**Kick-off: benchtop nanoparticle mixer**

University core facilities and public vaccine institutes need a bench instrument that makes small batches of lipid nanoparticles. It drives three syringes into a single-use microfluidic cartridge. They buy by tender, keep equipment for ten years and repair it with their own technicians, so wear parts must come from catalogues and hand tools must do. We plan 200 a year at a works cost of no more than 5,000 dollars.

**Given interfaces**
- Cartridge: three Luer ports in line at 40 mm pitch; the outlet ends 94 mm right of the middle port and 49 mm in front of the line. It carries a 13.56 MHz tag that must be read.
- Syringes: 1 to 10 mL, the largest of 14.5 mm bore. Cartridge underside to thumb plate: 200 mm for the longest full syringe, 90 mm for the shortest empty one.
- Two 15 mL tubes, 17 mm across, for waste and sample.
- Supply: an approved external 24 V, 120 W adapter.

**Targets**
- 150 N on every plunger at once; up to 20 mm/s with the smallest syringe.
- Dosing steps of 2 µL or finer from the 10 mL syringe; total flow to 20 mL/min.
- No more than 0.1 mL lost when changing from waste to sample.
- Middle and right syringes held at up to 65 °C; whatever is gripped stays safe to touch.
- At most 420 mm wide, 400 deep and 450 high; 800 high when opened, because shelves hang above. At most 20 kg.
- Opening the working space stops motion and heating. IEC 61010-1 applies.
- Daily wiping with 70 % ethanol. A 20 mL spill must not reach drives or electronics.
- Runs are set on the instrument, without a PC.

We have machining, sheet metal, printing and assembly in house, and regular suppliers for castings, mouldings, formed plastics, finishing, circuit boards and standard components.

## Design

**What the plungers ask for**

I start with the force. A cartridge pressure of 0.69 MPa on a 14.5 mm bore is 0.69 x 165 = 114 N. Seal friction takes the rest of the 150 N. With all three pushing, 450 N tries to part the cartridge from the drives, so that load path must be short and stiff.

The syringes could lie flat, point down or point up. Lying flat, they trap air along the barrel. Pointing down, they keep it at the plunger. Either way the bubble acts as a spring in the flow. Pointing up, the air leaves first, into the waste tube. So the paddles push upward from below and the cartridge sits on top. Paddle to cartridge is 226 mm at home, and a 150 mm stroke brings it down to 76, which covers the 200 and 90 mm syringes.

Working chamber and screen stand side by side: a 220 mm bay, a 10 mm rib and a 118 mm bay between two 12 mm panels make 372 mm. The drives fit behind the chamber's back wall.

**Three drives at 40 mm pitch**

The dosing step chooses the screw. With a 2 mm lead, a full step of a 1.8° motor is 0.01 mm, or 1.65 µL in the largest syringe. A 5 mm ball screw would give 4.1 µL and rely on microstepping; it would also run back under load. Tr8 x 2 with a polymer nut locks itself, so no brake is needed.

At 35 % efficiency, 150 N needs 150 x 2 / (2π x 0.35) = 136 N mm. A 35 mm motor fits the pitch but gives only 125 N mm at its 0.8 A drive current. A 42 mm motor gives 260 N mm at 1.5 A, but is 42.3 mm wide. I therefore hang the motors 80 mm behind the screws, fanned out to 46 mm pitch, and drive 1:1 through toothed belts. With belt losses the pusher stalls at about 270 N.

The paddle sits 44 mm in front of the screw, so 150 N tips the carriage with 6.6 N m. A 12 mm profile rail with a long runner takes that: catalogues give such a runner about 36 N m. The arm that reaches through the wall is held by one M4 screw 12 mm above its heel: 150 x 27 / 12 = 340 N in the screw, well within the 8.8 x 210 = 1,850 N at which an M4 of even the softest stainless grade yields.

Each screw stands on a 636 ball bearing, good for about 340 N axially, and that bearing stands on a 500 N ring load cell. The cell finds the plunger and limits the force. The bearing slides in its seat, so the thrust reaches the cell. The screw's root is 5.5 mm, too thin to give a 6 mm bearing a shoulder, so a stainless collar is pressed on its turned end.

**Holding the cartridge**

A fixed slot would have the user screwing syringes on from below, among the paddles. I put the cartridge in a milled block that swings forward 110°, so that the ports face the user. The pivot lies 10 mm in front of the thrust line, and two stop pins lie 15 mm behind the pivot. Thrust then presses the block against its stop: 450 x 10 / 15 = 300 N on the pins, 150 N on the pivot. Ball plungers hold it at both ends, and a magnet and Hall switch confirm that it is down.

The block's lugs stand on a 12 mm deck that spans 215 mm between rib and left cheek. As a plain beam it bends about 0.05 mm under 450 N. Flat 1.9 mm sheet would bend some 250 times as much, so plates take the pushers' forces. They are 6061 aluminium: I estimate 7 kg for the frame plates, and steel of the same thickness would weigh 20, the whole allowance.

Two aluminium saddles on the block each have a 40 W heater, a thermistor and a 98 °C thermal fuse. Two turned sleeves slide up into them, one bored 16.5 mm for a 10 mL syringe and one bored 10.5 mm for 3 mL. At an estimated 0.12 W/K into the liquid, the 5.8 mL of water (24 J/K) that the larger, 35 mm long, surrounds has a time constant of about 3.4 minutes. Phenolic pads, phenolic collars and a printed shroud keep the heat from the hand. The leads pass through the hollow right pivot, so they twist there and do not flex in the open.

**Waste, then sample**

Valves would add dead volume and cleaning. Instead the tubes move: an arm with two clips at 46 mm radius turns 26° under the outlet. At 180°/s plus ramps I count on 0.2 s, or 0.07 mL at full flow. A 35 mm motor drives it directly.

**Covers, spills and cost**

The cost aim settles the processes. At 200 a year, sheet parts and the simpler plates are laser-cut, the side panels are routed from ABS sheet, and small intricate covers are printed in PA12. The large curved lid frame is the exception: I estimate about 80 dollars moulded, its tool included, against about 600 printed, so it alone gets an injection mould. The window is vacuum-formed PETG.

The chamber floor turns up 12 mm behind the liner and is sealed to it. In front of the liner the floor's side seams would lie open for 16 mm, so the silicone bead runs on to where the nose turns down, 5 mm from the front. On the left it stands there as a ridge 2 mm high, and the panel beside it still comes off for greasing. What creeps in beside the nose itself lands in front of the base plate, below its top. The liner's pusher slots start 20 mm above the floor. The deck is a tray with a rear dam, so a spill between the hinges runs forward into the chamber. The right lug stands over the slot for the block's leads, and a spill could seep in under it. Its foot, and its face against the deck's front edge, are therefore bedded in silicone, which also fills the 5 mm relief in the corner between them.

The lid hangs on three 0.5 N m friction hinges, 1.5 N m against its greatest moment of 1.15. Its lip lies 393 mm from the hinge and stops 58° above level, so the open height is about 700 mm. Two reed switches watch it: one disables the motor drivers and the heaters' transistors, the other drops the relay that feeds motors and heaters. With the relay alone, a welded contact would leave the heaters on under an open lid.

**Cables, assembly and repair**

The control board stands on the rib in the screen bay. Drive leads cross through rubber-lined windows, and the load cells' leads never move. A 60 mm fan draws air past the drives and out at the back.

The drive is built and belted on its own plate, then screwed to the base. Rib, floor, cheek and liner follow, then the pusher arms through their slots, the sample switch, the deck and the wired block. Board, rear panel, fascia, top cover, lid and side panels close it. Behind the left panel a hatch opens the screws and rails for cleaning and grease. For larger repairs the whole drive slides out at the back. Motors, rails, belts and bearings are catalogue parts; the lead screws are bought with their ends turned. The collar needs a press, so we supply spare screws with it already fitted. The fasteners take hexagon keys, small spanners, a screwdriver and circlip pliers.

**Check against the brief**

- Works cost of 5,000 dollars: not costed, which must be done before release. It decided the moulded lid and the lack of other injection moulds.
- 150 N on all three: met by the drives, which stall at about 270 N each. The block's top bar, cut away for the tag reader, is to be tested under it. 20 mm/s means 600 rpm: to be tested.
- Dosing step: met, 1.65 µL of the 2 allowed. Flow of 20 mL/min: to be tested.
- Syringe lengths: met, 226 to 76 mm for the 200 to 90 asked.
- Cartridge and tubes: met for the ports, with paddles at 40 mm pitch, and for the outlet, as a tube stands 8 + 86 = 94 mm right of the middle port and 146 - 97 = 49 mm in front. The hold of the 16.2 mm clips on 17 mm tubes is to be tested.
- Changeover loss: about 0.07 mL, to be tested.
- Tag reading: the reader sits in a plastic inset clear of the metal; to be tested.
- 65 °C and touch temperatures: to be tested with part-filled 10 mL and 3 mL syringes; missed for full ones, whose 10,000 / 165 = 61 mm and, at about 8.7 mm bore, 3,000 / 59 = 51 mm of liquid outreach the 35 mm sleeves, and for two of one size or other sizes, which need further sleeves. I estimate under 60 °C on the collars and up to 70 °C on the shroud, which is not a grip.
- Size: met, 372 x 344 x 389 mm of 420 x 400 x 450, with lip and window; about 700 of 800 open.
- Mass: met by estimate, 17 of 20 kg.
- Supply: met, 3.7 A of 5 A, because the heaters are switched in turn.
- Opening stops motion and heating: each is cut by two separate paths; to be tested.
- IEC 61010-1: missed, because the gap behind the lid can nip a finger; the rest is to be tested.
- Ethanol wiping: to be tested on the paint, the ABS, the PETG window and the acrylic light guide.
- 20 mL spill: missed. Spread over the level floor it lies under 1 mm deep, between beads 2 mm high, but a splash through the pusher slots could reach the drives. I left the slots open because seals would drag on the arms; the paddles overhang the arms so that most drips fall on the floor.
- No PC: met, with a 7 inch touchscreen and its own computer.
- Catalogue wear parts and hand-tool repair: met for motors, belts and rails; missed for the lead screws, whose turned ends are not a catalogue item. With the collar fitted to the spare, hand tools do for them too.
- Ten years of use: not shown. The life of nuts, belts and hinges must be worked out from the buyers' runs per day.

One hazard and two weaknesses stay open. The gap behind the lid can nip a finger as it opens. Stiffer hinges would hold the lid with more margin but twist the plastic as it shuts; even now I expect its foot to spring back about 1 mm. The sample arm has a home sensor but no encoder, so a knock during a run goes unnoticed until it next homes.

Next steps, not yet in the model that follows; all five hold up its release:

1. Move the top cover's front edge back until 25 mm stays free behind the open lid, and close the hinge well with a rubber apron; the deck grows, and the left panel's upper rear screw needs a new place, because the cheek is cut away there.
2. Fit rubber lips in the pusher slots; their drag is to be measured up to 20 mm/s, where less than 270 - 150 = 120 N is to spare.
3. Make two sleeves per syringe size, as long as its liquid, and work out the room for their collars.
4. Ask the buyers if a lead screw that is not in a catalogue will do as a spare.
5. Give the lid's foot a catch and the sample arm's motor an encoder, and work out if the hinges still hold the lid at their least torque, when worn.

design.py (build123d, millimetres) builds the pieces and their assembly, and ends with product, the parts list, where each made piece names the folder of its shop programs. Its other words: bodies: what moves as one, the first standing still; joins: how the copies of a body hold; joints: a tree, each at 0 in the pose drawn; stops: copies that meet at the end of a range; couples: gears, screws, belts and cables; followers: pushed along until they touch; cables: drawn only; order: each copy with the way it comes from, and how far; show: about six seconds of the product at work; yearly: how many are made in a year; spec: the ratings, loads, sizes and flows of such a product; drives: what moves each axis; tools: tool points with their payload; unit: two parts of one bought reducer or screw. Part 1 of 4:

FILE: design.py
"""Benchtop three-syringe microfluidic nanoparticle mixer: x to the right, y back from the front edge, z up from the bench."""
import functools
import math

from build123d import *


RIGHT, LEFT, BACK, FRONT, UP, DOWN = (1, 0, 0), (-1, 0, 0), (0, 1, 0), (0, -1, 0), (0, 0, 1), (0, 0, -1)
PITCH = {2.5: 0.45, 3: 0.5, 4: 0.7, 5: 0.8}  # ISO metric coarse threads
CLEAR = {3: 3.4, 4: 4.5, 5: 5.5}  # ISO 273 clearance holes
SINK = 2.24  # ISO 10642 head over thread
WASHER_T, WIDE_WASHER_T = 0.5, 1  # ISO 7089 M3, ISO 7093 M4
TIGHT, SNUG, LEAD_IN = 0.02, 0.01, 0.4  # of seats for pressed-in pins, and for bearings
PRESS, RUN = 0.04, 0.04  # a turned shaft over and under its bore
GLUE = 0.1  # play of a glued seat
SLIP, PRINT_GAP = 0.02, 0.3  # of a reamed hole that slides over a dowel, and beside a printed piece
DOWEL_D, DOWEL_L, SMALL_DOWEL_D, SMALL_DOWEL_L = 4, 16, 3, 10  # ISO 8734
DOWEL_SLOT = 1  # between the centres of a slot that holds a dowel one way only

# Side outline, which panels, rib, covers and lid all follow
BOTTOM, KNEE, TOP, DEPTH = 14, 166, 379, 328
LEAN, REAR_LEAN = 25, 2
R_FOOT, R_KNEE, R_BROW, R_NAPE = 25, 40, 22, 28
BROW_Y = (TOP - KNEE) * math.tan(math.radians(LEAN))
NAPE_Y = DEPTH - (TOP - BOTTOM) * math.tan(math.radians(REAR_LEAN))
OUTLINE = [(0, BOTTOM, R_FOOT), (0, KNEE, R_KNEE), (BROW_Y, TOP, R_BROW), (NAPE_Y, TOP, R_NAPE), (DEPTH, BOTTOM, R_FOOT)]

# Across the front
PANEL_T, LID_BAY, RIB_T, SCREEN_BAY = 12, 220, 10, 118
INSIDE = (LID_BAY + RIB_T + SCREEN_BAY) / 2
RIB_X0 = LID_BAY - INSIDE
RIB_X1 = RIB_X0 + RIB_T
LID_X, SCREEN_X = RIB_X0 - LID_BAY / 2, RIB_X1 + SCREEN_BAY / 2
SEAM, SHEET_GAP = 0.2, 0.4  # beside milled pieces, and beside cut sheet

# Side panels
FIELD_RIM, FIELD_R, FIELD_DEPTH, FIELD_SLOPE, FIELD_BLEND = (41, 38, 33, 22, 32), 16, 5, 30, 8
PANEL_EDGE, PANEL_RECESS_D, PANEL_RECESS = 2, 9.5, 2.2
SHARED_SPOTS = [(276, 361), (287, 32), (50, 32), (20, 142)]
RIGHT_SPOTS = SHARED_SPOTS + [(149, 361)]
LEFT_SPOTS = SHARED_SPOTS + [(186, 359), (104, 329)]

# White skins
SKIN_T, SKIN_IN, SKIN_BEND = 1.9, 1, 4
UNDER, ROOF = BOTTOM + SKIN_IN, TOP - SKIN_IN
TUCK_Y, SKIRT_Y, SKIRT_Z, R_SKIRT = 62, 314, 335, 24
REAR_Y, REAR_TOP, REAR_TUCK_Y, R_REAR = SKIRT_Y - SKIN_T, 350, 266, 10
COVER_Y, R_COVER, COVER_TAB_W, COVER_TAB_Y = 253, 6, 26, 239
LAMP_X, LAMP_Z, LAMP_W, LAMP_H, LAMP_RIM, LAMP_BODY = 148, 134, 21, 5, 3, 7
SCREEN_W, SCREEN_H, SCREEN_Z = 87, 155, 265
FAN_AT, FAN_SIDE, FAN_T, FAN_PITCH, FAN_BORE = (SCREEN_X, 275), 60, 25, 50, 57
VENT_AT, VENT_SIZE, VENT_PITCH, VENT_COUNT = (-64, 120), (4, 70), 9, 16
JACK_AT, ROCKER_AT, USB_AT = (145, 75), (145, 115), (95, 75)

# Frame plates
BASE_T, BASE_Y0, BASE_Y1 = 6.35, 28, 301
BASE_Z0 = UNDER + SKIN_T
BASE_Z1 = BASE_Z0 + BASE_T
NOSE_Y = BASE_Y0 - 1
CHEEK_T, CHEEK_IN, CHEEK_NOTCH_Y = 4.76, 12.2, 205
WALL_X = CHEEK_T - INSIDE
SPAN = RIB_X0 - WALL_X
WINDOW_Y, WINDOW_ZS, WINDOW_R = (238, 296), [(45, 180), (200, 335)], 10
HATCH_Y, HATCH_Z = (174, 214), (56, 280)  # behind the left panel, to clean and grease screws and rails
EDGING_T, EDGING_W = 1.5, 12
TIE_D, TIE_THREAD = 12, 12
FOOT_X, FOOT_YS, FOOT_D, FOOT_SEAT = 154, (48, 284), 25, 4.2

# Chamber
FLOOR_Z, WALL_Y, LINER_T, LINER_BEND, LINER_IN = 46, 168, 1.21, 2.5, 16
LINER_Y, LINER_X = WALL_Y + LINER_T, RIB_X0 - LINER_T
LINER_LIP, LINER_LIP_Z = 14, (58, 150)
LINER_SPOTS = [(24, 100), (98, 318)]
FLOOR_BAR_SPOTS = [(y, FLOOR_Z - SKIN_T - TIE_D / 2) for y in (70, 156)]
UPSTAND_Y, UPSTAND_Z, BEAD = 171.5, 58, 2  # the floor turns up behind the liner, and a silicone bead seals the seam
SLOT_W, SLOT_Z0, SLOT_Z1, SLOT_HEAD_W, SLOT_HEAD_H = 11, 66, 262, 30, 10
DECK_Z0, DECK_T = 345, 12
DECK_Z1 = DECK_Z0 + DECK_T
DECK_YS = (180, 210, 240)
DAM_Y, DAM_T, DAM_H, RIM_T, RIM_H, TRAY_R = COVER_Y + 3, 3, 7, 2, 4, 7  # the deck's upstands, behind the top cover's wall and at both ends

# Pushers
CENTRE_X, PUSHER_PITCH, PUSHER_Y, STROKE = -86, 40, 146, 150
PUSHER_XS = [CENTRE_X + k * PUSHER_PITCH for k in (-1, 0, 1)]
PADDLE_D, PADDLE_T, PADDLE_Z = 28, 10, 101
ARM_W, ARM_Z0, ARM_Z1, ARM_STEP_Y, ARM_Y1, ARM_SCREW_Z, ARM_SEAT = 10, 68, 110, 163, 173, 80, 5
PADDLE_STUD = 6  # of an M4 stud, in the paddle and in the arm
LEAD_SLEEVE, DUCT_SLEEVE = (7, 8), (12, 14)  # nylon tubes that line the leads' holes: bore, outside

# Pusher drives
SCREW_Y, SCREW_D, LEAD, JOURNAL = 190, 8, 2, 5
PLATE_Y0, PLATE_T, PLATE_Z1 = 220, 8, 286
PLATE_Y1, PLATE_Y = PLATE_Y0 + PLATE_T, PLATE_Y0 + PLATE_T / 2
PLATE_EDGE_ZS, PLATE_FOOT_XS = (50, 150, 250), (-158, CENTRE_X, 20)
RAIL_L, RAIL_W, RAIL_H, RAIL_PITCH, RAIL_HOLES = 197, 12, 8, 25, 8
RUNNER_L, RUNNER_W, RUNNER_H, RUNNER_BOLTS, RUNNER_Z = 45.4, 27, 13, (20, 20), 88
RAIL_Z = RUNNER_Z + STROKE / 2
OVERRUN = (RAIL_L - RUNNER_L - STROKE) / 2
BUMPER_D, BUMPER_L = 10, 10
CARRIAGE_W, CARRIAGE_Y0, CARRIAGE_BACK_T, CARRIAGE_Z1, NUT_Z = 34, 171, 5, 102, 92
CARRIAGE_Y1 = PLATE_Y0 - RUNNER_H
NUT_D, NUT_T, NUT_BARREL, NUT_L, NUT_CIRCLE = 22, 3.5, 10.2, 15, 16
FLAG_T, FLAG_Y0, FLAG_Y1, FLAG_H, FLAG_SCREW_YS, FLAG_SCREW_Z = 1.52, 184, 238, 24, (189, 201), 72
FLAG_X = (CARRIAGE_W + FLAG_T) / 2
TAIL_SLOT_X, TAIL_SLOT_W, TAIL_SLOT_Z, AIR_X = 19, 9, (65, 254), 6
SENSOR_T, SENSOR_PITCH, SENSOR_Z = 7, 19, 60
BEARING_625, BEARING_636, BEARING_688 = (5, 16, 5, 8.5), (6, 22, 7, 10.6), (8, 16, 5, 10.6)  # bore, outside, width, inner ring's outside
BAR_W, BAR_Y0, BAR_Z1, BEARING_LIP = 116, 175, 45, 13
CELL_D, CELL_BORE, CELL_T, CELL_Z, CELL_SLOT_W, CELL_SLOT_Y = 21.8, 12, 7, 27, 5, 216  # a ring load cell under each thrust bearing
THRUST_Z = CELL_Z + CELL_T
SHOULDER_Z = THRUST_Z + BEARING_636[2]
THRUST_BORE = BEARING_636[1] + RUN  # the bearing slides, so all of the thrust reaches the cell
CLIP_GROOVE = (23, 1.1)  # DIN 472 for a 22 bore
THRUST_HUB_D, THRUST_HUB_L, THRUST_GRIP, THRUST_THREAD = 9, 10, 8, 5.6  # the collar on each screw's foot
THRUST_SOCKET = JOURNAL - 0.03  # reamed H7, it is tight on every h6 screw end
THRUST_RELIEF = 0.5  # its journal ends inside the bearing, so that the spacer clamps the inner ring
THRUST_SPACER, THRUST_SPACER_L = (4.3, 8), 5  # bore and outside of an M4 spacer; it turns clear in the load cell's bore
SCREW_Z0 = SHOULDER_Z + THRUST_HUB_L - THRUST_GRIP
BAR_XS = [CENTRE_X - PUSHER_PITCH / 2, CENTRE_X + PUSHER_PITCH / 2]
BAR_SCREW_Y, BAR_SCREW_Z = 184, 34
BAR_DOWEL_X, HEAD_DOWEL_IN, RAIL_PIN_PITCH = 52, 10, 150
HEAD_W, HEAD_Y0, HEAD_Y1, HEAD_T = 142, 178, 294, 6
HEAD_XS = [CENTRE_X + k * PUSHER_PITCH for k in (-1.5, -0.5, 0.5, 1.5)]
HEAD_Z1 = PLATE_Z1 + HEAD_T
PULLEY_TEETH, PULLEY_D, PULLEY_HUB, PULLEY_L, BELT_CENTRES, BELT_W = 20, 12.22, 7, 16, 80, 6
PULLEY_Z = HEAD_Z1 + 1 + PULLEY_L  # the hub's end; the belts lift off upward
MOTOR_PITCH, MOTOR_PILOT = 46, 22
MOTOR_SLIDE = (-9, 2)  # fully forward, the way round both pulleys' hubs is 198.5, and the belt of 200 drops over them
BELT_FAN = math.asin((MOTOR_PITCH - PUSHER_PITCH) / BELT_CENTRES)
BELT_TURNS = [90 - k * math.degrees(BELT_FAN) for k in (-1, 0, 1)]
MOTOR_XY = [(CENTRE_X + k * MOTOR_PITCH, SCREW_Y + BELT_CENTRES * math.cos(k * BELT_FAN)) for k in (-1, 0, 1)]
NEMA17, NEMA14 = (42.3, 40, 31, 24, 4.5), (35, 34, 26, 22, 4)  # side, length, hole pitch, shaft length, hole depth
ENCODER_D, ENCODER_T = 30, 9
CLIP_AT, CLIP_RISE, CELL_LEAD_PITCH = (-34, 211), 3, 2.5  # holds the load cells' leads on the foot bar
PLUNGER_M5, PLUNGER_M4 = (5, 12, 3, 0.9), (4, 9, 2.5, 0.8)  # thread, length, ball, stroke

# Rotating block
PIVOT_Y, PIVOT_Z, PIVOT_D, HUMP_R, BLOCK_SWING = 136, 350, 8, 10, 110
BLOCK_W, BLOCK_Y0, BLOCK_Y1, BLOCK_Z0, BLOCK_Z1, GUARD_T = 120, 128, 161, 273, 354, 6
BLOCK_X0, BLOCK_X1 = CENTRE_X - BLOCK_W / 2, CENTRE_X + BLOCK_W / 2
HUMP_L, HUMP_RAMP = 12, 11
POCKET_Z0, POCKET_Z1, POCKET_WALL, POCKET_Y1 = 337, 344, 6, 157  # the cartridge's slot
LUER_W, LUER_Z0, LUER_Y1 = 13, 292, 153  # passes an ISO 80369-7 Luer lock collar
JAW_Z, JAW_LEFT_Z, JAW_STEP_X = 331, 325, -108
THUMB_W, THUMB_DEPTH = 9, 2
DOT_D, DOT_Z, MAGNET_D, MAGNET_L = 3, 280, 8, 8
BAY_X0, BAY_X1 = -83, -47  # the plastic inset in the top bar
READER_X, READER_Y, READER_SIZE, READER_ROOM, READER_ROOF = -70, 139, (20, 14, 8), (-57, 150), 1  # 13.56 MHz tag reader
BAY_Z, BAY_MOUTH_X, BAY_LID_T, BAY_SPOTS = 345.5, -63, 3, [(-78, 155), (-68, 155)]
CATCH_AT = (-106, 140)
HOLLOW_D, LEAD_BORE, STUB_GRIP = 10, LEAD_SLEEVE[1] + GLUE, 12
DOG_D, DOG_L, DOG_THREAD = 2.5, 2, 6  # an ISO 4028 M4 x 8 set screw
BUSH_WALL, BUSH_L, BUSH_RIM, BUSH_T = 1, 7.5, 3.5, 1
LEFT_BUSH_OD, RIGHT_BUSH_OD = PIVOT_D + 2 * BUSH_WALL, HOLLOW_D + 2 * BUSH_WALL
LUG_LEFT_T, LUG_RIGHT_T, LUG_Y1, LUG_TOP, LUG_SCREW_YS, LUG_SCREW_IN = 12, 19, 196, 367, (176, 189), 4
END_FLOAT = 0.15  # the detents' springs draw the block against the left bush, so it lies at the right one
LUG_LEFT_X, LUG_RIGHT_X = BLOCK_X0 - BUSH_T, BLOCK_X1 + BUSH_T + END_FLOAT  # their inner faces
LUG_ROOM_D, LUG_CAP_D, LUG_CAP_T, LUG_CAP_IN, CAP_GROOVE = 13, 15, 1, 3, (15.7, 1.1)  # DIN 472 for a 15 bore
LUG_RELIEF_D = 5  # in the corner where each lug meets the deck's edge
LUG_DUCT_IN, DECK_SLOT_IN, DECK_SLOT_W, LUG_DOWEL_Y, LUG_DOWEL_IN = 11.3, 12.5, 8, sum(LUG_SCREW_YS) / 2, 5
STOP_D, STOP_Y = 4, 151
STOP_Z = BLOCK_Z1 + STOP_D / 2
INDEX_D, INDEX_T, INDEX_GAP, DETENT_R, DETENT_ANGLES, DETENT_HOLE, PEG_D, PEG_IN, INDEX_ROOT = 26, 7, 0.2, 10, (-32, 32), (2.5, 1.2), 3, 4.3, 0.8
DETENT_LEAD, DETENT_SET = 2, 0.4  # the holes for down lie 2 deg past the stop, so the balls stay pushed in on their rims and press the block on it
INDEX_X = LUG_LEFT_X - LUG_LEFT_T - INDEX_GAP
PEG_ANGLE = BLOCK_SWING + math.degrees(math.atan2(STOP_Z - PIVOT_Z, STOP_Y - PIVOT_Y) + math.asin((STOP_D + PEG_D) / 2 / math.hypot(STOP_Y - PIVOT_Y, STOP_Z - PIVOT_Z)))
SADDLE_Z, SADDLE_H, SADDLE_BORE, SADDLE_X, SADDLE_BACK, SADDLE_SCREW_X, PAD_T = 307, 28, 19, (-18, 13), 16, -15.5, 1.5
SADDLE_FRONT = BLOCK_Y0 + GUARD_T + PAD_T - PUSHER_Y
HEATER_AT, PROBE_AT, FUSE_AT, HEATER_D, HEATER_L, PROBE_D, FUSE_D, PROBE_L = (-13.5, 10), (-6.5, 12.5), (9, 12), 6, 20, 4, 5, 14
SADDLE_DOWEL_X, SADDLE_DOWEL_ZS, SADDLE_DOWEL_IN, PAD_X1 = -14, (-8, 8), 5, 8
GUARD_DOWEL_IN = SMALL_DOWEL_L - SADDLE_DOWEL_IN - PAD_T
COLLAR_Z, SADDLE_TOP = SADDLE_Z - SADDLE_H / 2, SADDLE_Z + SADDLE_H / 2
DRIP_D, DRIP_BORE, DRIP_LIP, DRIP_FUNNEL = 22, 17, 1.5, 1.5  # a ring round each syringe, from the saddle up to the jaw
DRIP_H = JAW_Z - SHEET_GAP - SADDLE_TOP
HEAT_BORES, HEAT_PLAY, HEAT_LEAD_IN, HEAT_SPIGOT = (16.5, 10.5), 0.1, 1, 9  # heating sleeves for a 10 mL and a 3 mL barrel
HEAT_TOP = SADDLE_H - DRIP_LIP - SEAM
COLLAR_D, COLLAR_H, COLLAR_EASE, KEEPER_L = 26, 19, 0.5, 2  # their phenolic collars
COLLAR_FLAT = PUSHER_Y - BLOCK_Y0 - GUARD_T - SEAM
BETWEEN_X = CENTRE_X + PUSHER_PITCH / 2
COUPLER_SIZE, COUPLER_Z, PLUG_L, PLUG_IN = (14, 11, 5), 302.5, 8, 6  # each saddle's plug, mouth down between the saddles
SHROUD_WALL, SHROUD_Y1, SHROUD_Z0, SHROUD_R, SHROUD_MOUTH = 1.5, 166.5, COLLAR_Z - HEAT_SPIGOT, 4, 18
SHROUD_X0, SHROUD_DUCT_X, SHROUD_SPOTS = 2 * BETWEEN_X - BLOCK_X1, (-72, -52), [(-96, 349), (-36, 349)]
# The block's magnet moves 1 mm a degree. It gives 21 mT at the Hall switch, which turns on within 3 deg of the stop and off by 4.5; the detents pull home from 5.2
HALL_X, HALL_Z, HALL_MAGNET = BETWEEN_X, 293, (5, 3)

# Sample switch
SWITCH_X0, SWITCH_Y0, SWITCH_Z0, SWITCH_Z1, SWITCH_CAP_T = -15, 113, 273, 291, 7
HOUSING_Z0, HOUSING_KNEE_Z, HOUSING_TOE_X, HOUSING_WALL = 183, 221, 21, 2
HOUSING_SPOTS, SWITCH_SPOTS, SWITCH_DUCT_AT, SWITCH_DUCT_D = [(119, 205), (119, 238)], [(122, 282), (160, 282)], (150, 203), DUCT_SLEEVE[1] + GLUE
SWING_X, SWING_Y, SWING, TUBE_REACH = 8, 143, 26, 46
SWING_OVER, ARM_STOP_R = 2, 14  # the arm meets a pin this far past each position
CLIP_BORE, CLIP_WALL, CLIP_MOUTH, CLIP_H, CLIP_SPINE, SWING_ARM_T = 16.2, 1.5, 15.5, 23, (6, 7), 6  # for a 15 mL centrifuge tube, 17 across
SPACER_L, HUB_D, HUB_Z0, HUB_Z1, SPINDLE_D, SPINDLE_Z1, SPINDLE_FLAT_Z, HUB_SCREW_Z, VANE_Z = 20, 16, 256, 272, 8, 308, 291, 267, 260
SWITCH_MOTOR_Z = SWITCH_Z0 - SPACER_L
VANE_L, VANE_IN = 32, 4.5  # its tip passes 2 beyond the beam
SEAL_Z, SEAL_D, SEAL_T, ARM_HUB_D, ARM_NECK_D, SWITCH_SENSOR_Y = 284.5, 14, 4, 18, 13, 130
KEY_Y0, KEY_Y1, KEY_X1, KEY_T = 119, 136, 10, 3
GRIP_X, GRIP_Y1, GRIP_Z0 = (-18, -10), 126, 281
FINGER_W, FINGER_DEPTH = 9, 5  # room beside the grip
KEY_TRAVEL, KEY_PLAY, KEY_DETENT_AT, DIMPLE_D, KEY_PIN_AT = 7.5, 0.2, (-1.5, 123), 2.64, (-11.5, 130)
PRESSER_Z, PRESSER_SET, PRESSER_BOSS = 304.5, 0.3, (11, 17)  # a ball plunger holds the arm's flat on the shaft's
CAP_SPOTS = [(-7, 163), (25, 163)]

# Lid
LID_W, LID_PROUD, LID_DEEP, LID_WALL, LID_EDGE, LID_Z0, LID_Y1 = 218, 2, 12, 3.5, 2.5, 65.5, 222
LID_DRAFT, LID_RIB, LID_RIB_PITCH, LIP_BOSS, HINGE_BOSS_D = 2, 2.4, 4.8, (8, 7), 10
LID_FRONT, LID_UNDER, LID_BACK = -LID_PROUD, LID_WALL - LID_PROUD, LID_DEEP - LID_PROUD  # depths under the side outline
PANE_W, PANE_Z0, PANE_Y1, PANE_R, PANE_BULGE, PANE_T, PANE_SHOULDER, PANE_LAP, PANE_PULL = 174, 85, 186, 12, 8, 2.6, 4.5, 8, 37
PANE_RAMPS = (6.5, 12.5, 23.5)  # run of the bulge's slope at its sides, foot and back
LIP_Z0, LIP_TAB_T, LIP_TAB_Y, LIP_ROOT_W, LIP_TIP_W, LIP_SCREW_X = 55, 4, -16, 120, 98, 80
HINGE_Y, HINGE_X, HINGE_L, HINGE_LEAF, HINGE_T, HINGE_BARREL, HINGE_PITCH, LID_SWING = 228, 70, 40, 20, 5, 11, 25, 110
HINGE_Z = DECK_Z1 + HINGE_BARREL / 2
HINGE_XS = [LID_X + k * HINGE_X for k in (-1, 0, 1)]
LID_STOP_X, LID_STOP_Y, LID_BUFFER_Z, LID_MAGNET_AT, LID_REED_AT = 96.5, 245, 68, (103, 4), (17, 60)
REED_L, REED_W, REED_T, REED_PITCH, REED_EAR = 23, 14, 6, 14, 4  # the case of reed and Hall switches

# Display and boards
GASKET_T, GASKET_SET, DISPLAY_SIZE, DISPLAY_BOLTS = 3, 2, (100, 165, 8), (88, 150)
BRACKET_T, BRACKET_W, BRACKET_IN, BRACKET_END, STUD_GRID = 1.21, 104, 85, 100, (80, 189)
DISPLAY_BACK = SKIN_T + GASKET_SET + DISPLAY_SIZE[2]
COMPUTER_SIZE, COMPUTER_BOLTS, COMPUTER_SHIFT, COMPUTER_POST, PCB_T = (56, 85), (49, 58), 10, 8, 1.6
BOARD_W, BOARD_H, BOARD_R, BOARD_Y, BOARD_Z, BOARD_POST, BOARD_EDGE = 150, 120, 2, 66, 60, 10, 5
BOARD_HOLES = [(u, v) for u in (BOARD_EDGE, BOARD_W / 2, BOARD_W - BOARD_EDGE) for v in (BOARD_EDGE, BOARD_H - BOARD_EDGE)]
SOCKETS = {"motor L": (131, 102), "motor C": (111, 102), "motor R": (91, 102), "motor S": (59, 102), "heaters": (21, 112), "power": (7, 84),
           "encoder L": (144, 52), "encoder C": (144, 38), "encoder R": (144, 24), "home L": (134, 49), "home C": (134, 35), "home R": (134, 21),
           "cell L": (130, 6), "cell C": (117, 6), "cell R": (104, 6), "home S": (89, 6), "block": (63, 6), "fan": (88, 112), "reader": (40, 6),
           "lid": (27, 6), "lamp": (17, 6), "display": (7, 27)}


# Outlines

def shifted(corners, by, closed=False):
    """The corners (u, v, radius) of a path, moved to its right; by is one distance, or one for each side."""
    count, moved = len(corners), []
    sides = by if isinstance(by, tuple) else (by,) * count
    for k, (u, v, r) in enumerate(corners):
        here = Vector(u, v)
        come = (here - Vector(*corners[k - 1][:2])).normalized() if closed or k else None
        go = (Vector(*corners[(k + 1) % count][:2]) - here).normalized() if closed or k < count - 1 else None
        come, go = go if come is None else come, come if go is None else go
        turn = come.cross(go).Z
        step = Vector(go.Y, -go.X) * sides[k] if abs(turn) < 1e-9 else (go * sides[k - 1] - come * sides[k]) / -turn
        moved.append((u + step.X, v + step.Y, r and r + math.copysign(1, turn) * sides[k]))
    return moved


def rounded(corners):
    """A sketch of the polygon (u, v, radius), with its corners rounded."""
    arcs = []
    for k, (u, v, r) in enumerate(corners):
        here = Vector(u, v)
        a, b = ((Vector(*corners[j % len(corners)][:2]) - here).normalized() for j in (k - 1, k + 1))
        half = math.radians(a.get_angle(b)) / 2
        leg, rise = r / math.tan(half), r / math.sin(half) - r
        arcs.append((here + a * leg, here + (a + b).normalized() * rise, here + b * leg) if r else (here,))
    with BuildSketch() as shape:
        with BuildLine():
            for arc, following in zip(arcs, arcs[1:] + arcs[:1]):
                if len(arc) > 1:
                    ThreePointArc(*arc)
                if (following[0] - arc[-1]).length > 1e-6:
                    Line(arc[-1], following[0])
        make_face()
    return shape.sketch


def band(path, thickness):
    """The section of a bent sheet that lies to the right of its path."""
    return rounded(path + shifted(path, thickness)[::-1])


def oblong(u0, u1, v0, v1, r=0):
    return rounded([(u0, v0, r), (u0, v1, r), (u1, v1, r), (u1, v0, r)])


def contour(inset, z0, y1):
    """The front and top of the side outline, from height z0 to depth y1."""
    return shifted([(0, z0, 0), *OUTLINE[1:3], (y1, TOP, 0)], inset)


def spine(z0, y1):
    """The same as a line to sweep along."""
    with BuildLine(Plane.YZ) as path:
        FilletPolyline(*[corner[:2] for corner in contour(0, z0, y1)], radius=[R_KNEE, R_BROW])
    return path.line


def side(x, sketch):
    return Plane.YZ.offset(x) * sketch


def plan(z, sketch):
    return Plane.XY.offset(z) * sketch


def face_on(y, sketch):
    return Plane.XZ.offset(-y) * sketch


def grid(a, b, wide, high):
    return [(a + i * wide / 2, b + j * high / 2) for i in (-1, 1) for j in (-1, 1)]


def polar(r, angle, a=0, b=0):
    return a + r * math.cos(math.radians(angle)), b + r * math.sin(math.radians(angle))


def at_x(x, spots):
    return [(x, y, z) for y, z in spots]


def at_y(y, spots):
    return [(x, y, z) for x, z in spots]


def at_z(z, spots):
    return [(x, y, z) for x, y in spots]


# Holes, cut into the part being built; out is the way that their mouths face

SUNK, STANDING = (Align.CENTER, Align.CENTER, Align.MAX), (Align.CENTER, Align.CENTER, Align.MIN)


def seat(point, out=UP, across=None):
    return Plane(point, x_dir=across, z_dir=out).location


def drilled(points, out, d, depth):
    with Locations(*[seat(p, out) for p in points]):
        Cylinder(d / 2, depth, align=SUNK, mode=Mode.SUBTRACT)


def tapped(points, out, d, depth):
    """A blind thread with its core hole running on."""
    drilled(points, out, d, depth)
    drilled(points, out, d - PITCH[d], depth + 2 * PITCH[d])


def seated(points, out, d, depth):
    """A bore that fits, with its lead-in."""
    drilled(points, out, d, depth)
    with Locations(*[seat(p, out) for p in points]):
        Cone(d / 2, d / 2 + LEAD_IN, LEAD_IN, align=SUNK, mode=Mode.SUBTRACT)


def doweled(points, out, d, depth, tight=True):
    """A reamed hole that a dowel is pressed into, or that slides over one."""
    seated(points, out, d - TIGHT if tight else d + SLIP, depth)


def slotted(points, out, along, d, depth):
    """A slot with its lead-in, that slides over a dowel and leaves it free one way."""
    for point in points:
        for wider, deep, taper in ((0, depth, 0), (2 * LEAD_IN, LEAD_IN, 45)):
            with BuildSketch(Plane(point, x_dir=along, z_dir=-Vector(out))) as mouth:
                SlotCenterToCenter(DOWEL_SLOT, d + SLIP + wider)
            extrude(mouth.sketch, deep, taper=taper, mode=Mode.SUBTRACT)


def coned(points, out, d):
    with Locations(*[seat(p, out) for p in points]):
        Cone(0, d / 2, d / 2, align=SUNK, mode=Mode.SUBTRACT)


def countersunk(points, out, d, depth):
    drilled(points, out, CLEAR[d], depth)
    coned(points, out, SINK * d)


def turned(profile):
    """A body of revolution about z, from its half section (r, z)."""
    with BuildPart() as body:
        with BuildSketch(Plane.XZ):
            Polygon(*profile, align=None)
        revolve(axis=Axis.Z)
    return body.part


# Where the fasteners sit

FEET = [(s * FOOT_X, y) for s in (-1, 1) for y in FOOT_YS]
TUCK_SPOTS = [(-100, 52), (30, 52), (75, 52), (-60, 275), (90, 275)]
RIB_FOOT_SPOTS = [(RIB_X0 + RIB_T / 2, y) for y in (80, 170, 260)]
PLATE_FOOT_SPOTS = [(x, PLATE_Y) for x in PLATE_FOOT_XS]
BAR_FOOT_SPOTS = [(x, BAR_SCREW_Y) for x in BAR_XS]
BAR_BACK_SPOTS = [(x, BAR_SCREW_Z) for x in BAR_XS]
BAR_DOWEL_SPOTS = [(CENTRE_X + s * BAR_DOWEL_X, BAR_SCREW_Z) for s in (-1, 1)]
PLATE_EDGE_SPOTS = [(PLATE_Y, z) for z in PLATE_EDGE_ZS]
DECK_SPOTS = [(y, DECK_Z0 + DECK_T / 2) for y in DECK_YS]
REAR_SPOTS = [(RIB_X0 + RIB_T / 2, z) for z in (60, 185, 320)]
SKIRT_SPOTS = [(x, 342) for x in (LID_X - 85, LID_X + 85, SCREEN_X - 35, SCREEN_X + 35)]
COVER_SPOTS = [(LID_X + s * HINGE_X / 2, COVER_TAB_Y + 4) for s in (-1, 1)]
RAIL_ZS = [RAIL_Z + (k - (RAIL_HOLES - 1) / 2) * RAIL_PITCH for k in range(RAIL_HOLES)]
RAIL_SPOTS = [(x, z) for x in PUSHER_XS for z in RAIL_ZS]
RAIL_PIN_SPOTS = [(x - (RAIL_W + SMALL_DOWEL_D) / 2, RAIL_Z + s * RAIL_PIN_PITCH / 2) for x in PUSHER_XS for s in (-1, 1)]
BUMPER_SPOTS = [(x, RAIL_Z + s * (RAIL_L + BUMPER_D) / 2) for x in PUSHER_XS for s in (-1, 1)]
SENSOR_SPOTS = [(x + FLAG_X + s * SENSOR_PITCH / 2, SENSOR_Z) for x in PUSHER_XS for s in (-1, 1)]
HEAD_SPOTS = [(x, PLATE_Y) for x in HEAD_XS]
HEAD_DOWEL_SPOTS = [(x, PLATE_Y) for x in PUSHER_XS[::2]]
MOTOR_SPOTS = [p for x, y in MOTOR_XY for p in grid(x, y, NEMA17[2], NEMA17[2])]
NUT_SPOTS = [polar(NUT_CIRCLE / 2, 90 * k, 0, SCREW_Y) for k in range(4)]
LUG_XS = (LUG_LEFT_X - LUG_LEFT_T / 2, LUG_RIGHT_X + LUG_SCREW_IN)
LUG_SPOTS = [(x, y) for x in LUG_XS for y in LUG_SCREW_YS]
LUG_DOWEL_SPOTS = [(x, LUG_DOWEL_Y) for x in LUG_XS]
DETENT_SPOTS = [polar(DETENT_R, a, PIVOT_Y, PIVOT_Z) for a in DETENT_ANGLES]
SADDLE_SPOTS = [(PUSHER_XS[1] + SADDLE_SCREW_X, SADDLE_Z), (PUSHER_XS[2] - SADDLE_SCREW_X, SADDLE_Z)]
SADDLE_DOWEL_SPOTS = [(x, SADDLE_Z + rise) for x in (PUSHER_XS[1] + SADDLE_DOWEL_X, PUSHER_XS[2] - SADDLE_DOWEL_X) for rise in SADDLE_DOWEL_ZS]
DECK_BOLT_SPOTS, LID_BOLT_SPOTS = ([(x + k * HINGE_PITCH / 2, HINGE_Y + s * HINGE_PITCH / 2) for x in HINGE_XS for k in (-1, 1)] for s in (1, -1))
LIP_SPOTS = [(LID_X + k * LIP_SCREW_X, LID_DEEP / 2 - LID_PROUD) for k in (-1, 0, 1)]
LID_REED_SPOTS = [(LID_REED_AT[0], LID_REED_AT[1] + s * REED_PITCH / 2) for s in (-1, 1)]
HALL_SPOTS = [(HALL_X + s * REED_PITCH / 2, HALL_Z - REED_EAR) for s in (-1, 1)]
SWITCH_SENSOR_SPOTS = [(SWITCH_SENSOR_Y, VANE_Z + s * SENSOR_PITCH / 2) for s in (-1, 1)]
SPACER_SPOTS = grid(SWING_X, SWING_Y, NEMA14[2], NEMA14[2])
ARM_STOP_SPOTS = [polar((PRESSER_BOSS[0] + DOWEL_D) / 2, angle + flank, *polar(ARM_STOP_R, angle + 90, SWING_X, SWING_Y))
                  for angle, flank in ((-SWING_OVER, 0), (SWING + SWING_OVER, 180))]
POST_SPOTS = [(BOARD_Y + u, BOARD_Z + v) for u, v in BOARD_HOLES]
COMPUTER_SPOTS = grid(0, COMPUTER_SHIFT, *COMPUTER_BOLTS)
FAN_SPOTS = grid(*FAN_AT, FAN_PITCH, FAN_PITCH)
USB_SPOTS = [(USB_AT[0] + s * 15, USB_AT[1]) for s in (-1, 1)]
SCREEN_Y = (SCREEN_Z - KNEE) * math.tan(math.radians(LEAN)) + SKIN_IN / math.cos(math.radians(LEAN))
INWARD = (0, math.cos(math.radians(LEAN)), -math.sin(math.radians(LEAN)))
SCREEN = Plane((SCREEN_X, SCREEN_Y, SCREEN_Z), x_dir=RIGHT, z_dir=INWARD)  # on the fascia's face, z inward
BOARD = Plane((RIB_X1 + BOARD_POST, BOARD_Y, BOARD_Z), x_dir=BACK, z_dir=RIGHT)


def behind_screen(depth, spots):
    return [tuple(SCREEN.from_local_coords((u, v, depth))) for u, v in spots]


# Covers

FIELD = [(y, z, FIELD_R) for y, z, _ in shifted(OUTLINE, FIELD_RIM, closed=True)]


def side_panel(spots):
    """The right-hand form, with its inner face on x = 0."""
    with BuildPart() as panel:
        extrude(side(0, rounded(OUTLINE)), PANEL_T, dir=RIGHT)
        fillet(panel.faces().sort_by(Axis.X)[-1].edges(), PANEL_EDGE)
        extrude(-side(PANEL_T, rounded(FIELD)).face(), FIELD_DEPTH, taper=90 - FIELD_SLOPE, mode=Mode.SUBTRACT)
        floor, rim = panel.faces().filter_by(Plane.YZ).sort_by(Axis.X)[-2:]
        fillet(floor.edges() + rim.inner_wires()[0].edges(), FIELD_BLEND)
        drilled(at_x(PANEL_T, spots), RIGHT, PANEL_RECESS_D, PANEL_RECESS)
        drilled(at_x(PANEL_T, spots), RIGHT, CLEAR[4], PANEL_T)
    return panel.part


def make_right_panel():
    return side_panel(RIGHT_SPOTS)


def make_left_panel():
    with BuildPart() as panel:
        add(side_panel(LEFT_SPOTS))
        mirror(about=Plane.YZ, mode=Mode.REPLACE)
    return panel.part


TUCK = [(TUCK_Y, UNDER, 0), (SKIN_IN, UNDER, R_FOOT - SKIN_IN)]
SKIRT = [(SKIRT_Y, ROOF, R_SKIRT), (SKIRT_Y, SKIRT_Z, 0)]
FASCIA_PATH = TUCK + contour(SKIN_IN, UNDER, SKIRT_Y)[1:3] + SKIRT
SILL_PATH = TUCK + [(SKIN_IN, FLOOR_Z, SKIN_BEND), (UPSTAND_Y, FLOOR_Z, SKIN_BEND - SKIN_T), (UPSTAND_Y, UPSTAND_Z, 0)]
COVER_PATH = [(COVER_TAB_Y, DECK_Z1 + SKIN_T, 0), (COVER_Y, DECK_Z1 + SKIN_T, SKIN_BEND - SKIN_T), (COVER_Y, ROOF, R_COVER)] + SKIRT
REAR_PATH = [(REAR_Y, REAR_TOP, 0), (REAR_Y, UNDER, R_REAR), (REAR_TUCK_Y, UNDER, 0)]
LINER_PATH = [(WALL_X + LINER_LIP, CHEEK_IN, 0), (WALL_X, CHEEK_IN, LINER_BEND), (WALL_X, LINER_Y, LINER_BEND),
              (RIB_X0, LINER_Y, LINER_BEND), (RIB_X0, CHEEK_IN, LINER_BEND), (RIB_X0 - LINER_LIP, CHEEK_IN, 0)]
BRACKET_PATH = [(BRACKET_END, SKIN_T, 0), (BRACKET_IN, SKIN_T, LINER_BEND), (BRACKET_IN, DISPLAY_BACK, LINER_BEND - BRACKET_T),
                (-BRACKET_IN, DISPLAY_BACK, LINER_BEND - BRACKET_T), (-BRACKET_IN, SKIN_T, LINER_BEND), (-BRACKET_END, SKIN_T, 0)]


def skin_holes():
    """The holes of feet and screws, for whichever skin passes there."""
    drilled(at_z(UNDER, FEET), DOWN, CLEAR[5], SKIN_T)
    drilled(at_z(UNDER, TUCK_SPOTS), DOWN, CLEAR[3], SKIN_T)
    drilled(at_y(SKIRT_Y, SKIRT_SPOTS), BACK, CLEAR[3], SKIN_T)


def make_fascia():
    with BuildPart() as fascia:
        extrude(side(SCREEN_X, band(FASCIA_PATH, SKIN_T)), SCREEN_BAY / 2 - SHEET_GAP, both=True)
        with BuildSketch(SCREEN):
            RectangleRounded(SCREEN_W, SCREEN_H, 1)
        extrude(amount=SKIN_T, mode=Mode.SUBTRACT)
        with BuildSketch(Plane.XZ.offset(-SKIN_IN)):
            with Locations((LAMP_X, LAMP_Z)):
                RectangleRounded(LAMP_W + SHEET_GAP, LAMP_H + SHEET_GAP, 1)
        extrude(amount=-SKIN_T, mode=Mode.SUBTRACT)
        skin_holes()
    return fascia.part


def make_sill():
    """Nose under the lid, from panel to rib, and floor of the chamber, in one sheet."""
    with BuildPart() as sill:
        extrude(side(LID_X, band(SILL_PATH, SKIN_T)), LID_BAY / 2 - SHEET_GAP, both=True)
        extrude(plan(FLOOR_Z - SKIN_T, oblong(-INSIDE - 1, WALL_X + SHEET_GAP, CHEEK_IN - SHEET_GAP, DEPTH)), TOP, dir=UP, mode=Mode.SUBTRACT)  # the floor lies beside the cheek
        skin_holes()
    return sill.part


def make_top_cover():
    with BuildPart() as cover:
        extrude(side(LID_X, band(COVER_PATH, SKIN_T)), LID_BAY / 2 - SHEET_GAP, both=True)
        with BuildSketch(Plane.XY.offset(DECK_Z1)):  # two tabs are left between the hinges
            with Locations((LID_X, COVER_Y)):
                Rectangle(LID_BAY, 40)
            with Locations(*COVER_SPOTS):
                Rectangle(COVER_TAB_W, 80, mode=Mode.SUBTRACT)
        extrude(amount=RIM_H + 1, mode=Mode.SUBTRACT)
        drilled(at_z(DECK_Z1 + SKIN_T, COVER_SPOTS), UP, CLEAR[3], SKIN_T)
        skin_holes()
    return cover.part


def make_rear_panel():
    with BuildPart() as rear:
        extrude(side(0, band(REAR_PATH, SKIN_T)), INSIDE - SHEET_GAP, both=True)
        with BuildSketch(Plane.XZ.offset(-REAR_Y)):
            with Locations(VENT_AT):
                with GridLocations(VENT_PITCH, 1, VENT_COUNT, 1):
                    SlotOverall(VENT_SIZE[1], VENT_SIZE[0], rotation=90)
            for k in range(-4, 5):  # the fan's grille
                with Locations((FAN_AT[0], FAN_AT[1] + 6 * k)):
                    SlotOverall(2 * math.sqrt((FAN_BORE / 2) ** 2 - (6 * k) ** 2), VENT_SIZE[0])
            with Locations(JACK_AT):
                Circle(6.1)
            with Locations(ROCKER_AT):
                Rectangle(19.4, 13)
            with Locations(USB_AT):
                RectangleRounded(15, 8, 1)
        extrude(amount=SKIN_T, mode=Mode.SUBTRACT)
        drilled(at_y(REAR_Y, REAR_SPOTS + USB_SPOTS), BACK, CLEAR[3], SKIN_T)
        drilled(at_y(REAR_Y, FAN_SPOTS), BACK, CLEAR[4], SKIN_T)
        drilled(at_y(REAR_Y, SKIRT_SPOTS), BACK, 4.2, SKIN_T)  # M3 clinch nuts
        skin_holes()
    return rear.part


def make_liner():
    """Bent up to 0.5 under the bay's width; its screws draw the long sides out to cheek and rib."""
    knee, brow = contour(LINER_IN, 0, DEPTH)[1:3]
    lip0, lip1 = LINER_LIP_Z
    with BuildPart() as liner:
        extrude(plan(FLOOR_Z, band(LINER_PATH, LINER_T)), DECK_Z0 - FLOOR_Z, dir=UP)
        for cut in (oblong(0, LINER_IN, 0, lip0), rounded([(0, lip1, 0), (0, TOP, 0), (brow[0], TOP, 0), (*brow[:2], 0), knee, (LINER_IN, lip1, 0)])):
            extrude(side(0, cut), INSIDE, both=True, mode=Mode.SUBTRACT)
        for x in PUSHER_XS:
            half = [(SLOT_W / 2, SLOT_Z0, 1), (SLOT_W / 2, SLOT_Z1 - SLOT_HEAD_H, 3), (SLOT_HEAD_W / 2, SLOT_Z1 - SLOT_HEAD_H, 1), (SLOT_HEAD_W / 2, SLOT_Z1, 1)]
            tee = rounded([(x + u, z, r) for u, z, r in half] + [(x - u, z, r) for u, z, r in half[::-1]])
            extrude(face_on(WALL_Y, tee), LINER_T, dir=BACK, mode=Mode.SUBTRACT)
        drilled(at_x(WALL_X, LINER_SPOTS), LEFT, CLEAR[3], LINER_T)
        drilled(at_x(RIB_X0, LINER_SPOTS + HOUSING_SPOTS + SWITCH_SENSOR_SPOTS), RIGHT, CLEAR[3], LINER_T)
        drilled(at_x(RIB_X0, SWITCH_SPOTS), RIGHT, CLEAR[4], LINER_T)
        drilled(at_x(RIB_X0, [SWITCH_DUCT_AT]), RIGHT, DUCT_SLEEVE[1] + 2, LINER_T)
    return liner.part


def make_light_guide():
    """Its face is flush with the fascia; z points out through it."""
    with BuildPart() as guide:
        with BuildSketch():
            RectangleRounded(LAMP_W, LAMP_H, 1)
        extrude(amount=SKIN_T)
        with BuildSketch():
            RectangleRounded(LAMP_W + 2 * LAMP_RIM, LAMP_H + 2 * LAMP_RIM, 2)
        extrude(amount=-LAMP_BODY)
        drilled([(0, -LAMP_H / 2 - LAMP_RIM, -LAMP_BODY / 2)], FRONT, 3.1, 5)  # 3 mm LED
    return guide.part


def make_display_gasket():
    with BuildPart() as gasket:
        with BuildSketch():
            RectangleRounded(*DISPLAY_SIZE[:2], 2)
            RectangleRounded(SCREEN_W + 1, SCREEN_H + 1, 1, mode=Mode.SUBTRACT)
        extrude(amount=GASKET_T)
    return gasket.part


def make_display_bracket():
    with BuildPart() as bracket:
        extrude(side(0, band(BRACKET_PATH, BRACKET_T)), BRACKET_W / 2, both=True)
        drilled(at_z(SKIN_T, grid(0, 0, *STUD_GRID)), DOWN, 5, BRACKET_T)
        drilled(at_z(DISPLAY_BACK, grid(0, 0, *DISPLAY_BOLTS)), DOWN, CLEAR[3], BRACKET_T)
        drilled(at_z(DISPLAY_BACK, COMPUTER_SPOTS), DOWN, 4.2, BRACKET_T)  # M2.5 clinch standoffs
        extrude(plan(DISPLAY_BACK, oblong(-14, 14, 52, 70, 3)), BRACKET_T, dir=UP, mode=Mode.SUBTRACT)  # the ribbon's way
    return bracket.part


# Frame

def make_base():
    with BuildPart() as base:
        extrude(oblong(SHEET_GAP - INSIDE, INSIDE - SHEET_GAP, BASE_Y0, BASE_Y1, 2), BASE_T, dir=UP)
        countersunk(at_z(0, RIB_FOOT_SPOTS + PLATE_FOOT_SPOTS + BAR_FOOT_SPOTS), DOWN, 4, BASE_T)
        drilled(at_z(0, FEET), DOWN, 5, BASE_T)
        drilled(at_z(0, TUCK_SPOTS), DOWN, 3, BASE_T)
    return base.part


def make_divider():
    """The black rib between the bays, which runs right through as a wall."""
    inner_y = REAR_Y - SKIN_T
    edge = [(NOSE_Y, BASE_Z1, 0), (NOSE_Y, BOTTOM, 0), *OUTLINE[:3], (SKIRT_Y + SKIN_IN, TOP, R_SKIRT + SKIN_IN),
            (SKIRT_Y + SKIN_IN, REAR_TOP + 1, 0), (inner_y, REAR_TOP + 1, 0), (inner_y, BASE_Z1, R_REAR)]
    with BuildPart() as rib:
        extrude(side(0, rounded(edge)), RIB_T, dir=RIGHT)
        drilled(at_x(0, [(NOSE_Y, BASE_Z1), (inner_y, REAR_TOP + 1)]), LEFT, 7, RIB_T)  # corner reliefs
        for z0, z1 in WINDOW_ZS:
            extrude(side(0, oblong(*WINDOW_Y, z0, z1, WINDOW_R)), RIB_T, dir=RIGHT, mode=Mode.SUBTRACT)
        countersunk(at_x(0, RIGHT_SPOTS), LEFT, 4, RIB_T)
        countersunk(at_x(RIB_T, PLATE_EDGE_SPOTS + DECK_SPOTS + SWITCH_SPOTS + FLOOR_BAR_SPOTS), RIGHT, 4, RIB_T)
        countersunk(at_x(RIB_T, HOUSING_SPOTS), RIGHT, 3, RIB_T)
        drilled(at_x(0, LINER_SPOTS + POST_SPOTS + LID_REED_SPOTS + SWITCH_SENSOR_SPOTS), LEFT, 3, RIB_T)
        drilled(at_x(0, [SWITCH_DUCT_AT]), LEFT, SWITCH_DUCT_D, RIB_T)
        tapped([(RIB_T / 2, y, BASE_Z1) for _, y in RIB_FOOT_SPOTS], DOWN, 4, 12)
        tapped([(RIB_T / 2, inner_y, z) for _, z in REAR_SPOTS], BACK, 3, 8)
    return rib.part


def make_cheek():
    knee, brow, (_, top, _) = contour(CHEEK_IN, 0, DEPTH)[1:]
    rear, ledge = REAR_Y - SKIN_T - SHEET_GAP, DECK_Z1 + RIM_H
    edge = [(CHEEK_IN, BASE_Z1, 2), knee, brow, (CHEEK_NOTCH_Y, top, 2), (CHEEK_NOTCH_Y, ledge, 2), (DAM_Y, ledge, 2), (DAM_Y, top, 2), (rear, top, 15), (rear, BASE_Z1, R_REAR)]
    with BuildPart() as cheek:
        extrude(side(0, rounded(edge)), CHEEK_T, dir=RIGHT)
        for z0, z1 in WINDOW_ZS:
            extrude(side(0, oblong(*WINDOW_Y, z0, z1, WINDOW_R)), CHEEK_T, dir=RIGHT, mode=Mode.SUBTRACT)
        extrude(side(0, oblong(*HATCH_Y, *HATCH_Z, WINDOW_R)), CHEEK_T, dir=RIGHT, mode=Mode.SUBTRACT)
        countersunk(at_x(0, PLATE_EDGE_SPOTS + DECK_SPOTS + FLOOR_BAR_SPOTS), LEFT, 4, CHEEK_T)
        drilled(at_x(0, LEFT_SPOTS), LEFT, 4, CHEEK_T)
        drilled(at_x(0, LINER_SPOTS), LEFT, 3, CHEEK_T)
    return cheek.part


def tie(length):
    with BuildPart() as rod:
        Cylinder(TIE_D / 2, length, align=STANDING)
        chamfer(rod.edges().filter_by(GeomType.CIRCLE), 0.5)
        tapped([(0, 0, 0)], DOWN, 4, TIE_THREAD + 1)
        tapped([(0, 0, length)], UP, 4, TIE_THREAD + 1)
    return rod.part


def make_tie_rod():
    return tie(SCREEN_BAY)

def make_floor_bar():
    return tie(SPAN)


def make_deck():
    """The black beam over the liner: it carries the block's lugs and the lid's hinges. Its top is a tray, so a spill between the hinges runs forward into the chamber."""
    x0, x1 = WALL_X + RIM_T, RIB_X0 - RIM_T
    with BuildPart() as deck:
        extrude(oblong(WALL_X, RIB_X0, WALL_Y, DAM_Y + DAM_T), DECK_T + DAM_H, dir=UP)
        extrude(plan(DECK_T + RIM_H, oblong(WALL_X, RIB_X0, WALL_Y, DAM_Y)), DAM_H, dir=UP, mode=Mode.SUBTRACT)
        extrude(plan(DECK_T, rounded([(x0, WALL_Y, 0), (x0, DAM_Y, TRAY_R), (x1, DAM_Y, TRAY_R), (x1, WALL_Y, 0)])), RIM_H, dir=UP, mode=Mode.SUBTRACT)
        with BuildSketch():  # the block's leads go down here
            with Locations((LUG_RIGHT_X + DECK_SLOT_IN, WALL_Y)):
                SlotOverall(2 * (LUG_Y1 - WALL_Y) - 4, DECK_SLOT_W, rotation=90)
        extrude(amount=DECK_T, mode=Mode.SUBTRACT)
        for x in HINGE_XS:  # clears the moving leaves' screws
            extrude(plan(DECK_T, oblong(x - HINGE_L / 2 - 2, x + HINGE_L / 2 + 2, HINGE_Y - HINGE_LEAF - 2, HINGE_Y + 5, 4)), 3, dir=DOWN, mode=Mode.SUBTRACT)
        drilled(at_z(DECK_T, LUG_SPOTS), UP, 4, DECK_T)
        tapped(at_z(DECK_T, DECK_BOLT_SPOTS), UP, 4, 8.2)  # blind, so that the tray is tight
        tapped(at_z(DECK_T, COVER_SPOTS), UP, 3, 7)
        slotted(at_z(DECK_T, LUG_DOWEL_SPOTS), UP, BACK, SMALL_DOWEL_D, LUG_DOWEL_IN + 1)
        tapped([(WALL_X, y, DECK_T / 2) for y in DECK_YS], LEFT, 4, 9)
        tapped([(RIB_X0, y, DECK_T / 2) for y in DECK_YS], RIGHT, 4, 12)
    return deck.part


# Pusher drives

def make_drive_plate():
    with BuildPart() as plate:
        extrude(face_on(0, oblong(WALL_X, RIB_X0, BASE_Z1, PLATE_Z1)), PLATE_T, dir=BACK)
        with BuildSketch(Plane.XZ):
            for x in PUSHER_XS:
                with Locations((x + TAIL_SLOT_X, sum(TAIL_SLOT_Z) / 2)):
                    SlotOverall(TAIL_SLOT_Z[1] - TAIL_SLOT_Z[0], TAIL_SLOT_W, rotation=90)
            with Locations((AIR_X, RAIL_Z)):  # for air
                RectangleRounded(36, RAIL_L, WINDOW_R)
        extrude(amount=-PLATE_T, mode=Mode.SUBTRACT)
        drilled(at_y(0, RAIL_SPOTS + BAR_BACK_SPOTS), FRONT, CLEAR[4], PLATE_T)
        drilled(at_y(0, BUMPER_SPOTS), FRONT, 5, PLATE_T)
        drilled(at_y(0, SENSOR_SPOTS), FRONT, 3, PLATE_T)
        doweled(at_y(0, RAIL_PIN_SPOTS), FRONT, SMALL_DOWEL_D, PLATE_T)  # each rail is pushed against two pins
        doweled(at_y(0, BAR_DOWEL_SPOTS), FRONT, DOWEL_D, PLATE_T)
        drilled([(x, PLATE_T / 2, PLATE_Z1) for x, _ in HEAD_DOWEL_SPOTS], UP, DOWEL_D - TIGHT, HEAD_DOWEL_IN + 1)
        tapped([(x, PLATE_T / 2, BASE_Z1) for x in PLATE_FOOT_XS], DOWN, 4, 12)
        tapped([(x, PLATE_T / 2, PLATE_Z1) for x in HEAD_XS], UP, 4, 12)
        tapped([(WALL_X, PLATE_T / 2, z) for z in PLATE_EDGE_ZS], LEFT, 4, 9)
        tapped([(RIB_X0, PLATE_T / 2, z) for z in PLATE_EDGE_ZS], RIGHT, 4, 12)
    return plate.part


def make_foot_bar():
    """Each thrust bearing slides in its seat and stands on a load cell, which so takes the screw's thrust and nothing else."""
    seats = [(x, SCREW_Y) for x in PUSHER_XS]
    with BuildPart() as bar:
        extrude(plan(BASE_Z1, oblong(CENTRE_X - BAR_W / 2, CENTRE_X + BAR_W / 2, BAR_Y0, PLATE_Y0, 2)), BAR_Z1 - BASE_Z1, dir=UP)
        seated(at_z(BAR_Z1, seats), UP, THRUST_BORE, BAR_Z1 - CELL_Z)  # 636 bearings
        drilled(at_z(BAR_Z1, seats), UP, CELL_BORE, BAR_Z1 - BASE_Z1)
        drilled(at_z(SHOULDER_Z, seats), DOWN, *CLIP_GROOVE)
        with BuildSketch(Plane.XY.offset(CELL_Z)):  # the cells' leads drop in from above, with their plugs on
            with Locations(*[(x, (SCREW_Y + CELL_SLOT_Y) / 2) for x in PUSHER_XS]):
                SlotOverall(CELL_SLOT_Y - SCREW_Y, CELL_SLOT_W, rotation=90)
        extrude(amount=BAR_Z1 - CELL_Z, mode=Mode.SUBTRACT)
        tapped(at_z(BASE_Z1, BAR_FOOT_SPOTS), DOWN, 4, 12)
        tapped(at_y(PLATE_Y0, BAR_BACK_SPOTS), BACK, 4, 10)
        doweled(at_y(PLATE_Y0, BAR_DOWEL_SPOTS), BACK, DOWEL_D, DOWEL_L - PLATE_T + 1, tight=False)
    return bar.part


def make_thrust_collar():
    """The screw's root of 5.5 is too thin for a shoulder: its end of 5 is pressed home in this hub, whose whole ring bears on the thrust bearing.
    An M4 screw from below draws the bearing's inner ring against it."""
    hub, seat_r, top, tip = THRUST_HUB_D / 2, BEARING_636[0] / 2, SHOULDER_Z + THRUST_HUB_L, THRUST_Z + THRUST_RELIEF
    with BuildPart() as collar:
        add(turned([(0, tip), (seat_r - LEAD_IN, tip), (seat_r, tip + LEAD_IN), (seat_r, SHOULDER_Z), (hub, SHOULDER_Z), (hub, top - LEAD_IN), (hub - LEAD_IN, top), (0, top)]))
        seated([(0, 0, top)], UP, THRUST_SOCKET, THRUST_GRIP)
        tapped([(0, 0, tip)], DOWN, 4, THRUST_THREAD)
    return collar.part


def make_motor_plate():
    seats, (forward, back) = [(x, SCREW_Y) for x in PUSHER_XS], MOTOR_SLIDE
    with BuildPart() as plate:
        with BuildSketch():
            add(oblong(CENTRE_X - HEAD_W / 2, CENTRE_X + HEAD_W / 2, HEAD_Y0, HEAD_Y1, 4))
            for spots, wide in ((MOTOR_XY, MOTOR_PILOT + 0.2), (MOTOR_SPOTS, CLEAR[3])):  # NEMA 17 faces, slotted to fit and tension the belts
                with Locations(*[(x, y + (forward + back) / 2) for x, y in spots]):
                    SlotCenterToCenter(back - forward, wide, rotation=90, mode=Mode.SUBTRACT)
        extrude(amount=HEAD_T)
        seated(at_z(0, seats), DOWN, BEARING_625[1] - SNUG, BEARING_625[2])  # 625 bearings
        drilled(at_z(0, seats), DOWN, BEARING_LIP, HEAD_T)
        drilled(at_z(0, HEAD_SPOTS), DOWN, CLEAR[4], HEAD_T)
        doweled(at_z(0, HEAD_DOWEL_SPOTS[:1]), DOWN, DOWEL_D, HEAD_T, tight=False)
        slotted(at_z(0, HEAD_DOWEL_SPOTS[1:]), DOWN, RIGHT, DOWEL_D, HEAD_T)
        tapped([(x, HEAD_Y0, z - PLATE_Z1) for x, z in HALL_SPOTS], FRONT, 3, 7)
    return plate.part


def make_carriage():
    back_y = CARRIAGE_Y1 - CARRIAGE_BACK_T
    bolts = grid(0, RUNNER_Z, *RUNNER_BOLTS)
    with BuildPart() as carriage:
        extrude(plan(ARM_Z0, oblong(-CARRIAGE_W / 2, CARRIAGE_W / 2, CARRIAGE_Y0, CARRIAGE_Y1)), NUT_Z - ARM_Z0, dir=UP)
        extrude(plan(NUT_Z, oblong(-CARRIAGE_W / 2, CARRIAGE_W / 2, back_y, CARRIAGE_Y1)), CARRIAGE_Z1 - NUT_Z, dir=UP)
        extrude(plan(ARM_Z0, oblong(-ARM_W / 2 - 0.05, ARM_W / 2 + 0.05, CARRIAGE_Y0, ARM_Y1)), NUT_Z - ARM_Z0, dir=UP, mode=Mode.SUBTRACT)  # squares the arm
        seated([(0, SCREW_Y, NUT_Z)], UP, NUT_BARREL + 0.2, NUT_Z - ARM_Z0)
        tapped(at_z(NUT_Z, NUT_SPOTS), UP, 3, 5.5)
        drilled(at_y(CARRIAGE_Y1, bolts), BACK, CLEAR[3], CARRIAGE_BACK_T)
        drilled(at_y(back_y, bolts[::2]), BACK, 6, back_y - CARRIAGE_Y0)
        drilled([(0, ARM_Y1, ARM_SCREW_Z)], FRONT, 4, SCREW_Y - ARM_Y1)
        tapped([(CARRIAGE_W / 2, y, FLAG_SCREW_Z) for y in FLAG_SCREW_YS], RIGHT, 3, 5.5)
    return carriage.part


def make_home_flag():
    with BuildPart() as flag:
        extrude(oblong(FLAG_Y0, FLAG_Y1, ARM_Z0, ARM_Z0 + FLAG_H, 2), FLAG_T, dir=UP)
        drilled(at_z(0, [(y, FLAG_SCREW_Z) for y in FLAG_SCREW_YS]), DOWN, CLEAR[3], FLAG_T)
    return flag.part


def make_pusher_arm():
    nose = PUSHER_Y - ARM_W / 2
    with BuildPart() as arm:
        extrude(plan(ARM_Z0, rounded([(-ARM_W / 2, ARM_Y1, 0), (ARM_W / 2, ARM_Y1, 0), (ARM_W / 2, nose, ARM_W / 2 - 1), (-ARM_W / 2, nose, ARM_W / 2 - 1)])), ARM_Z1 - ARM_Z0, dir=UP)
        extrude(side(0, oblong(nose - 10, ARM_STEP_Y, PADDLE_Z, ARM_Z1 + 10, 3)), ARM_W, both=True, mode=Mode.SUBTRACT)
        tapped([(0, PUSHER_Y, PADDLE_Z)], UP, 4, PADDLE_STUD + 1)
        drilled([(0, nose, ARM_SCREW_Z)], FRONT, CLEAR[4], ARM_Y1 - nose)
        drilled([(0, nose, ARM_SCREW_Z)], FRONT, 7.4, ARM_SEAT)
    return arm.part


def make_paddle():
    with BuildPart() as paddle:
        Cylinder(PADDLE_D / 2, PADDLE_T, align=STANDING)
        chamfer(paddle.edges().filter_by(GeomType.CIRCLE), 0.5)
        tapped([(0, 0, 0)], DOWN, 4, PADDLE_STUD + 1)
    return paddle.part
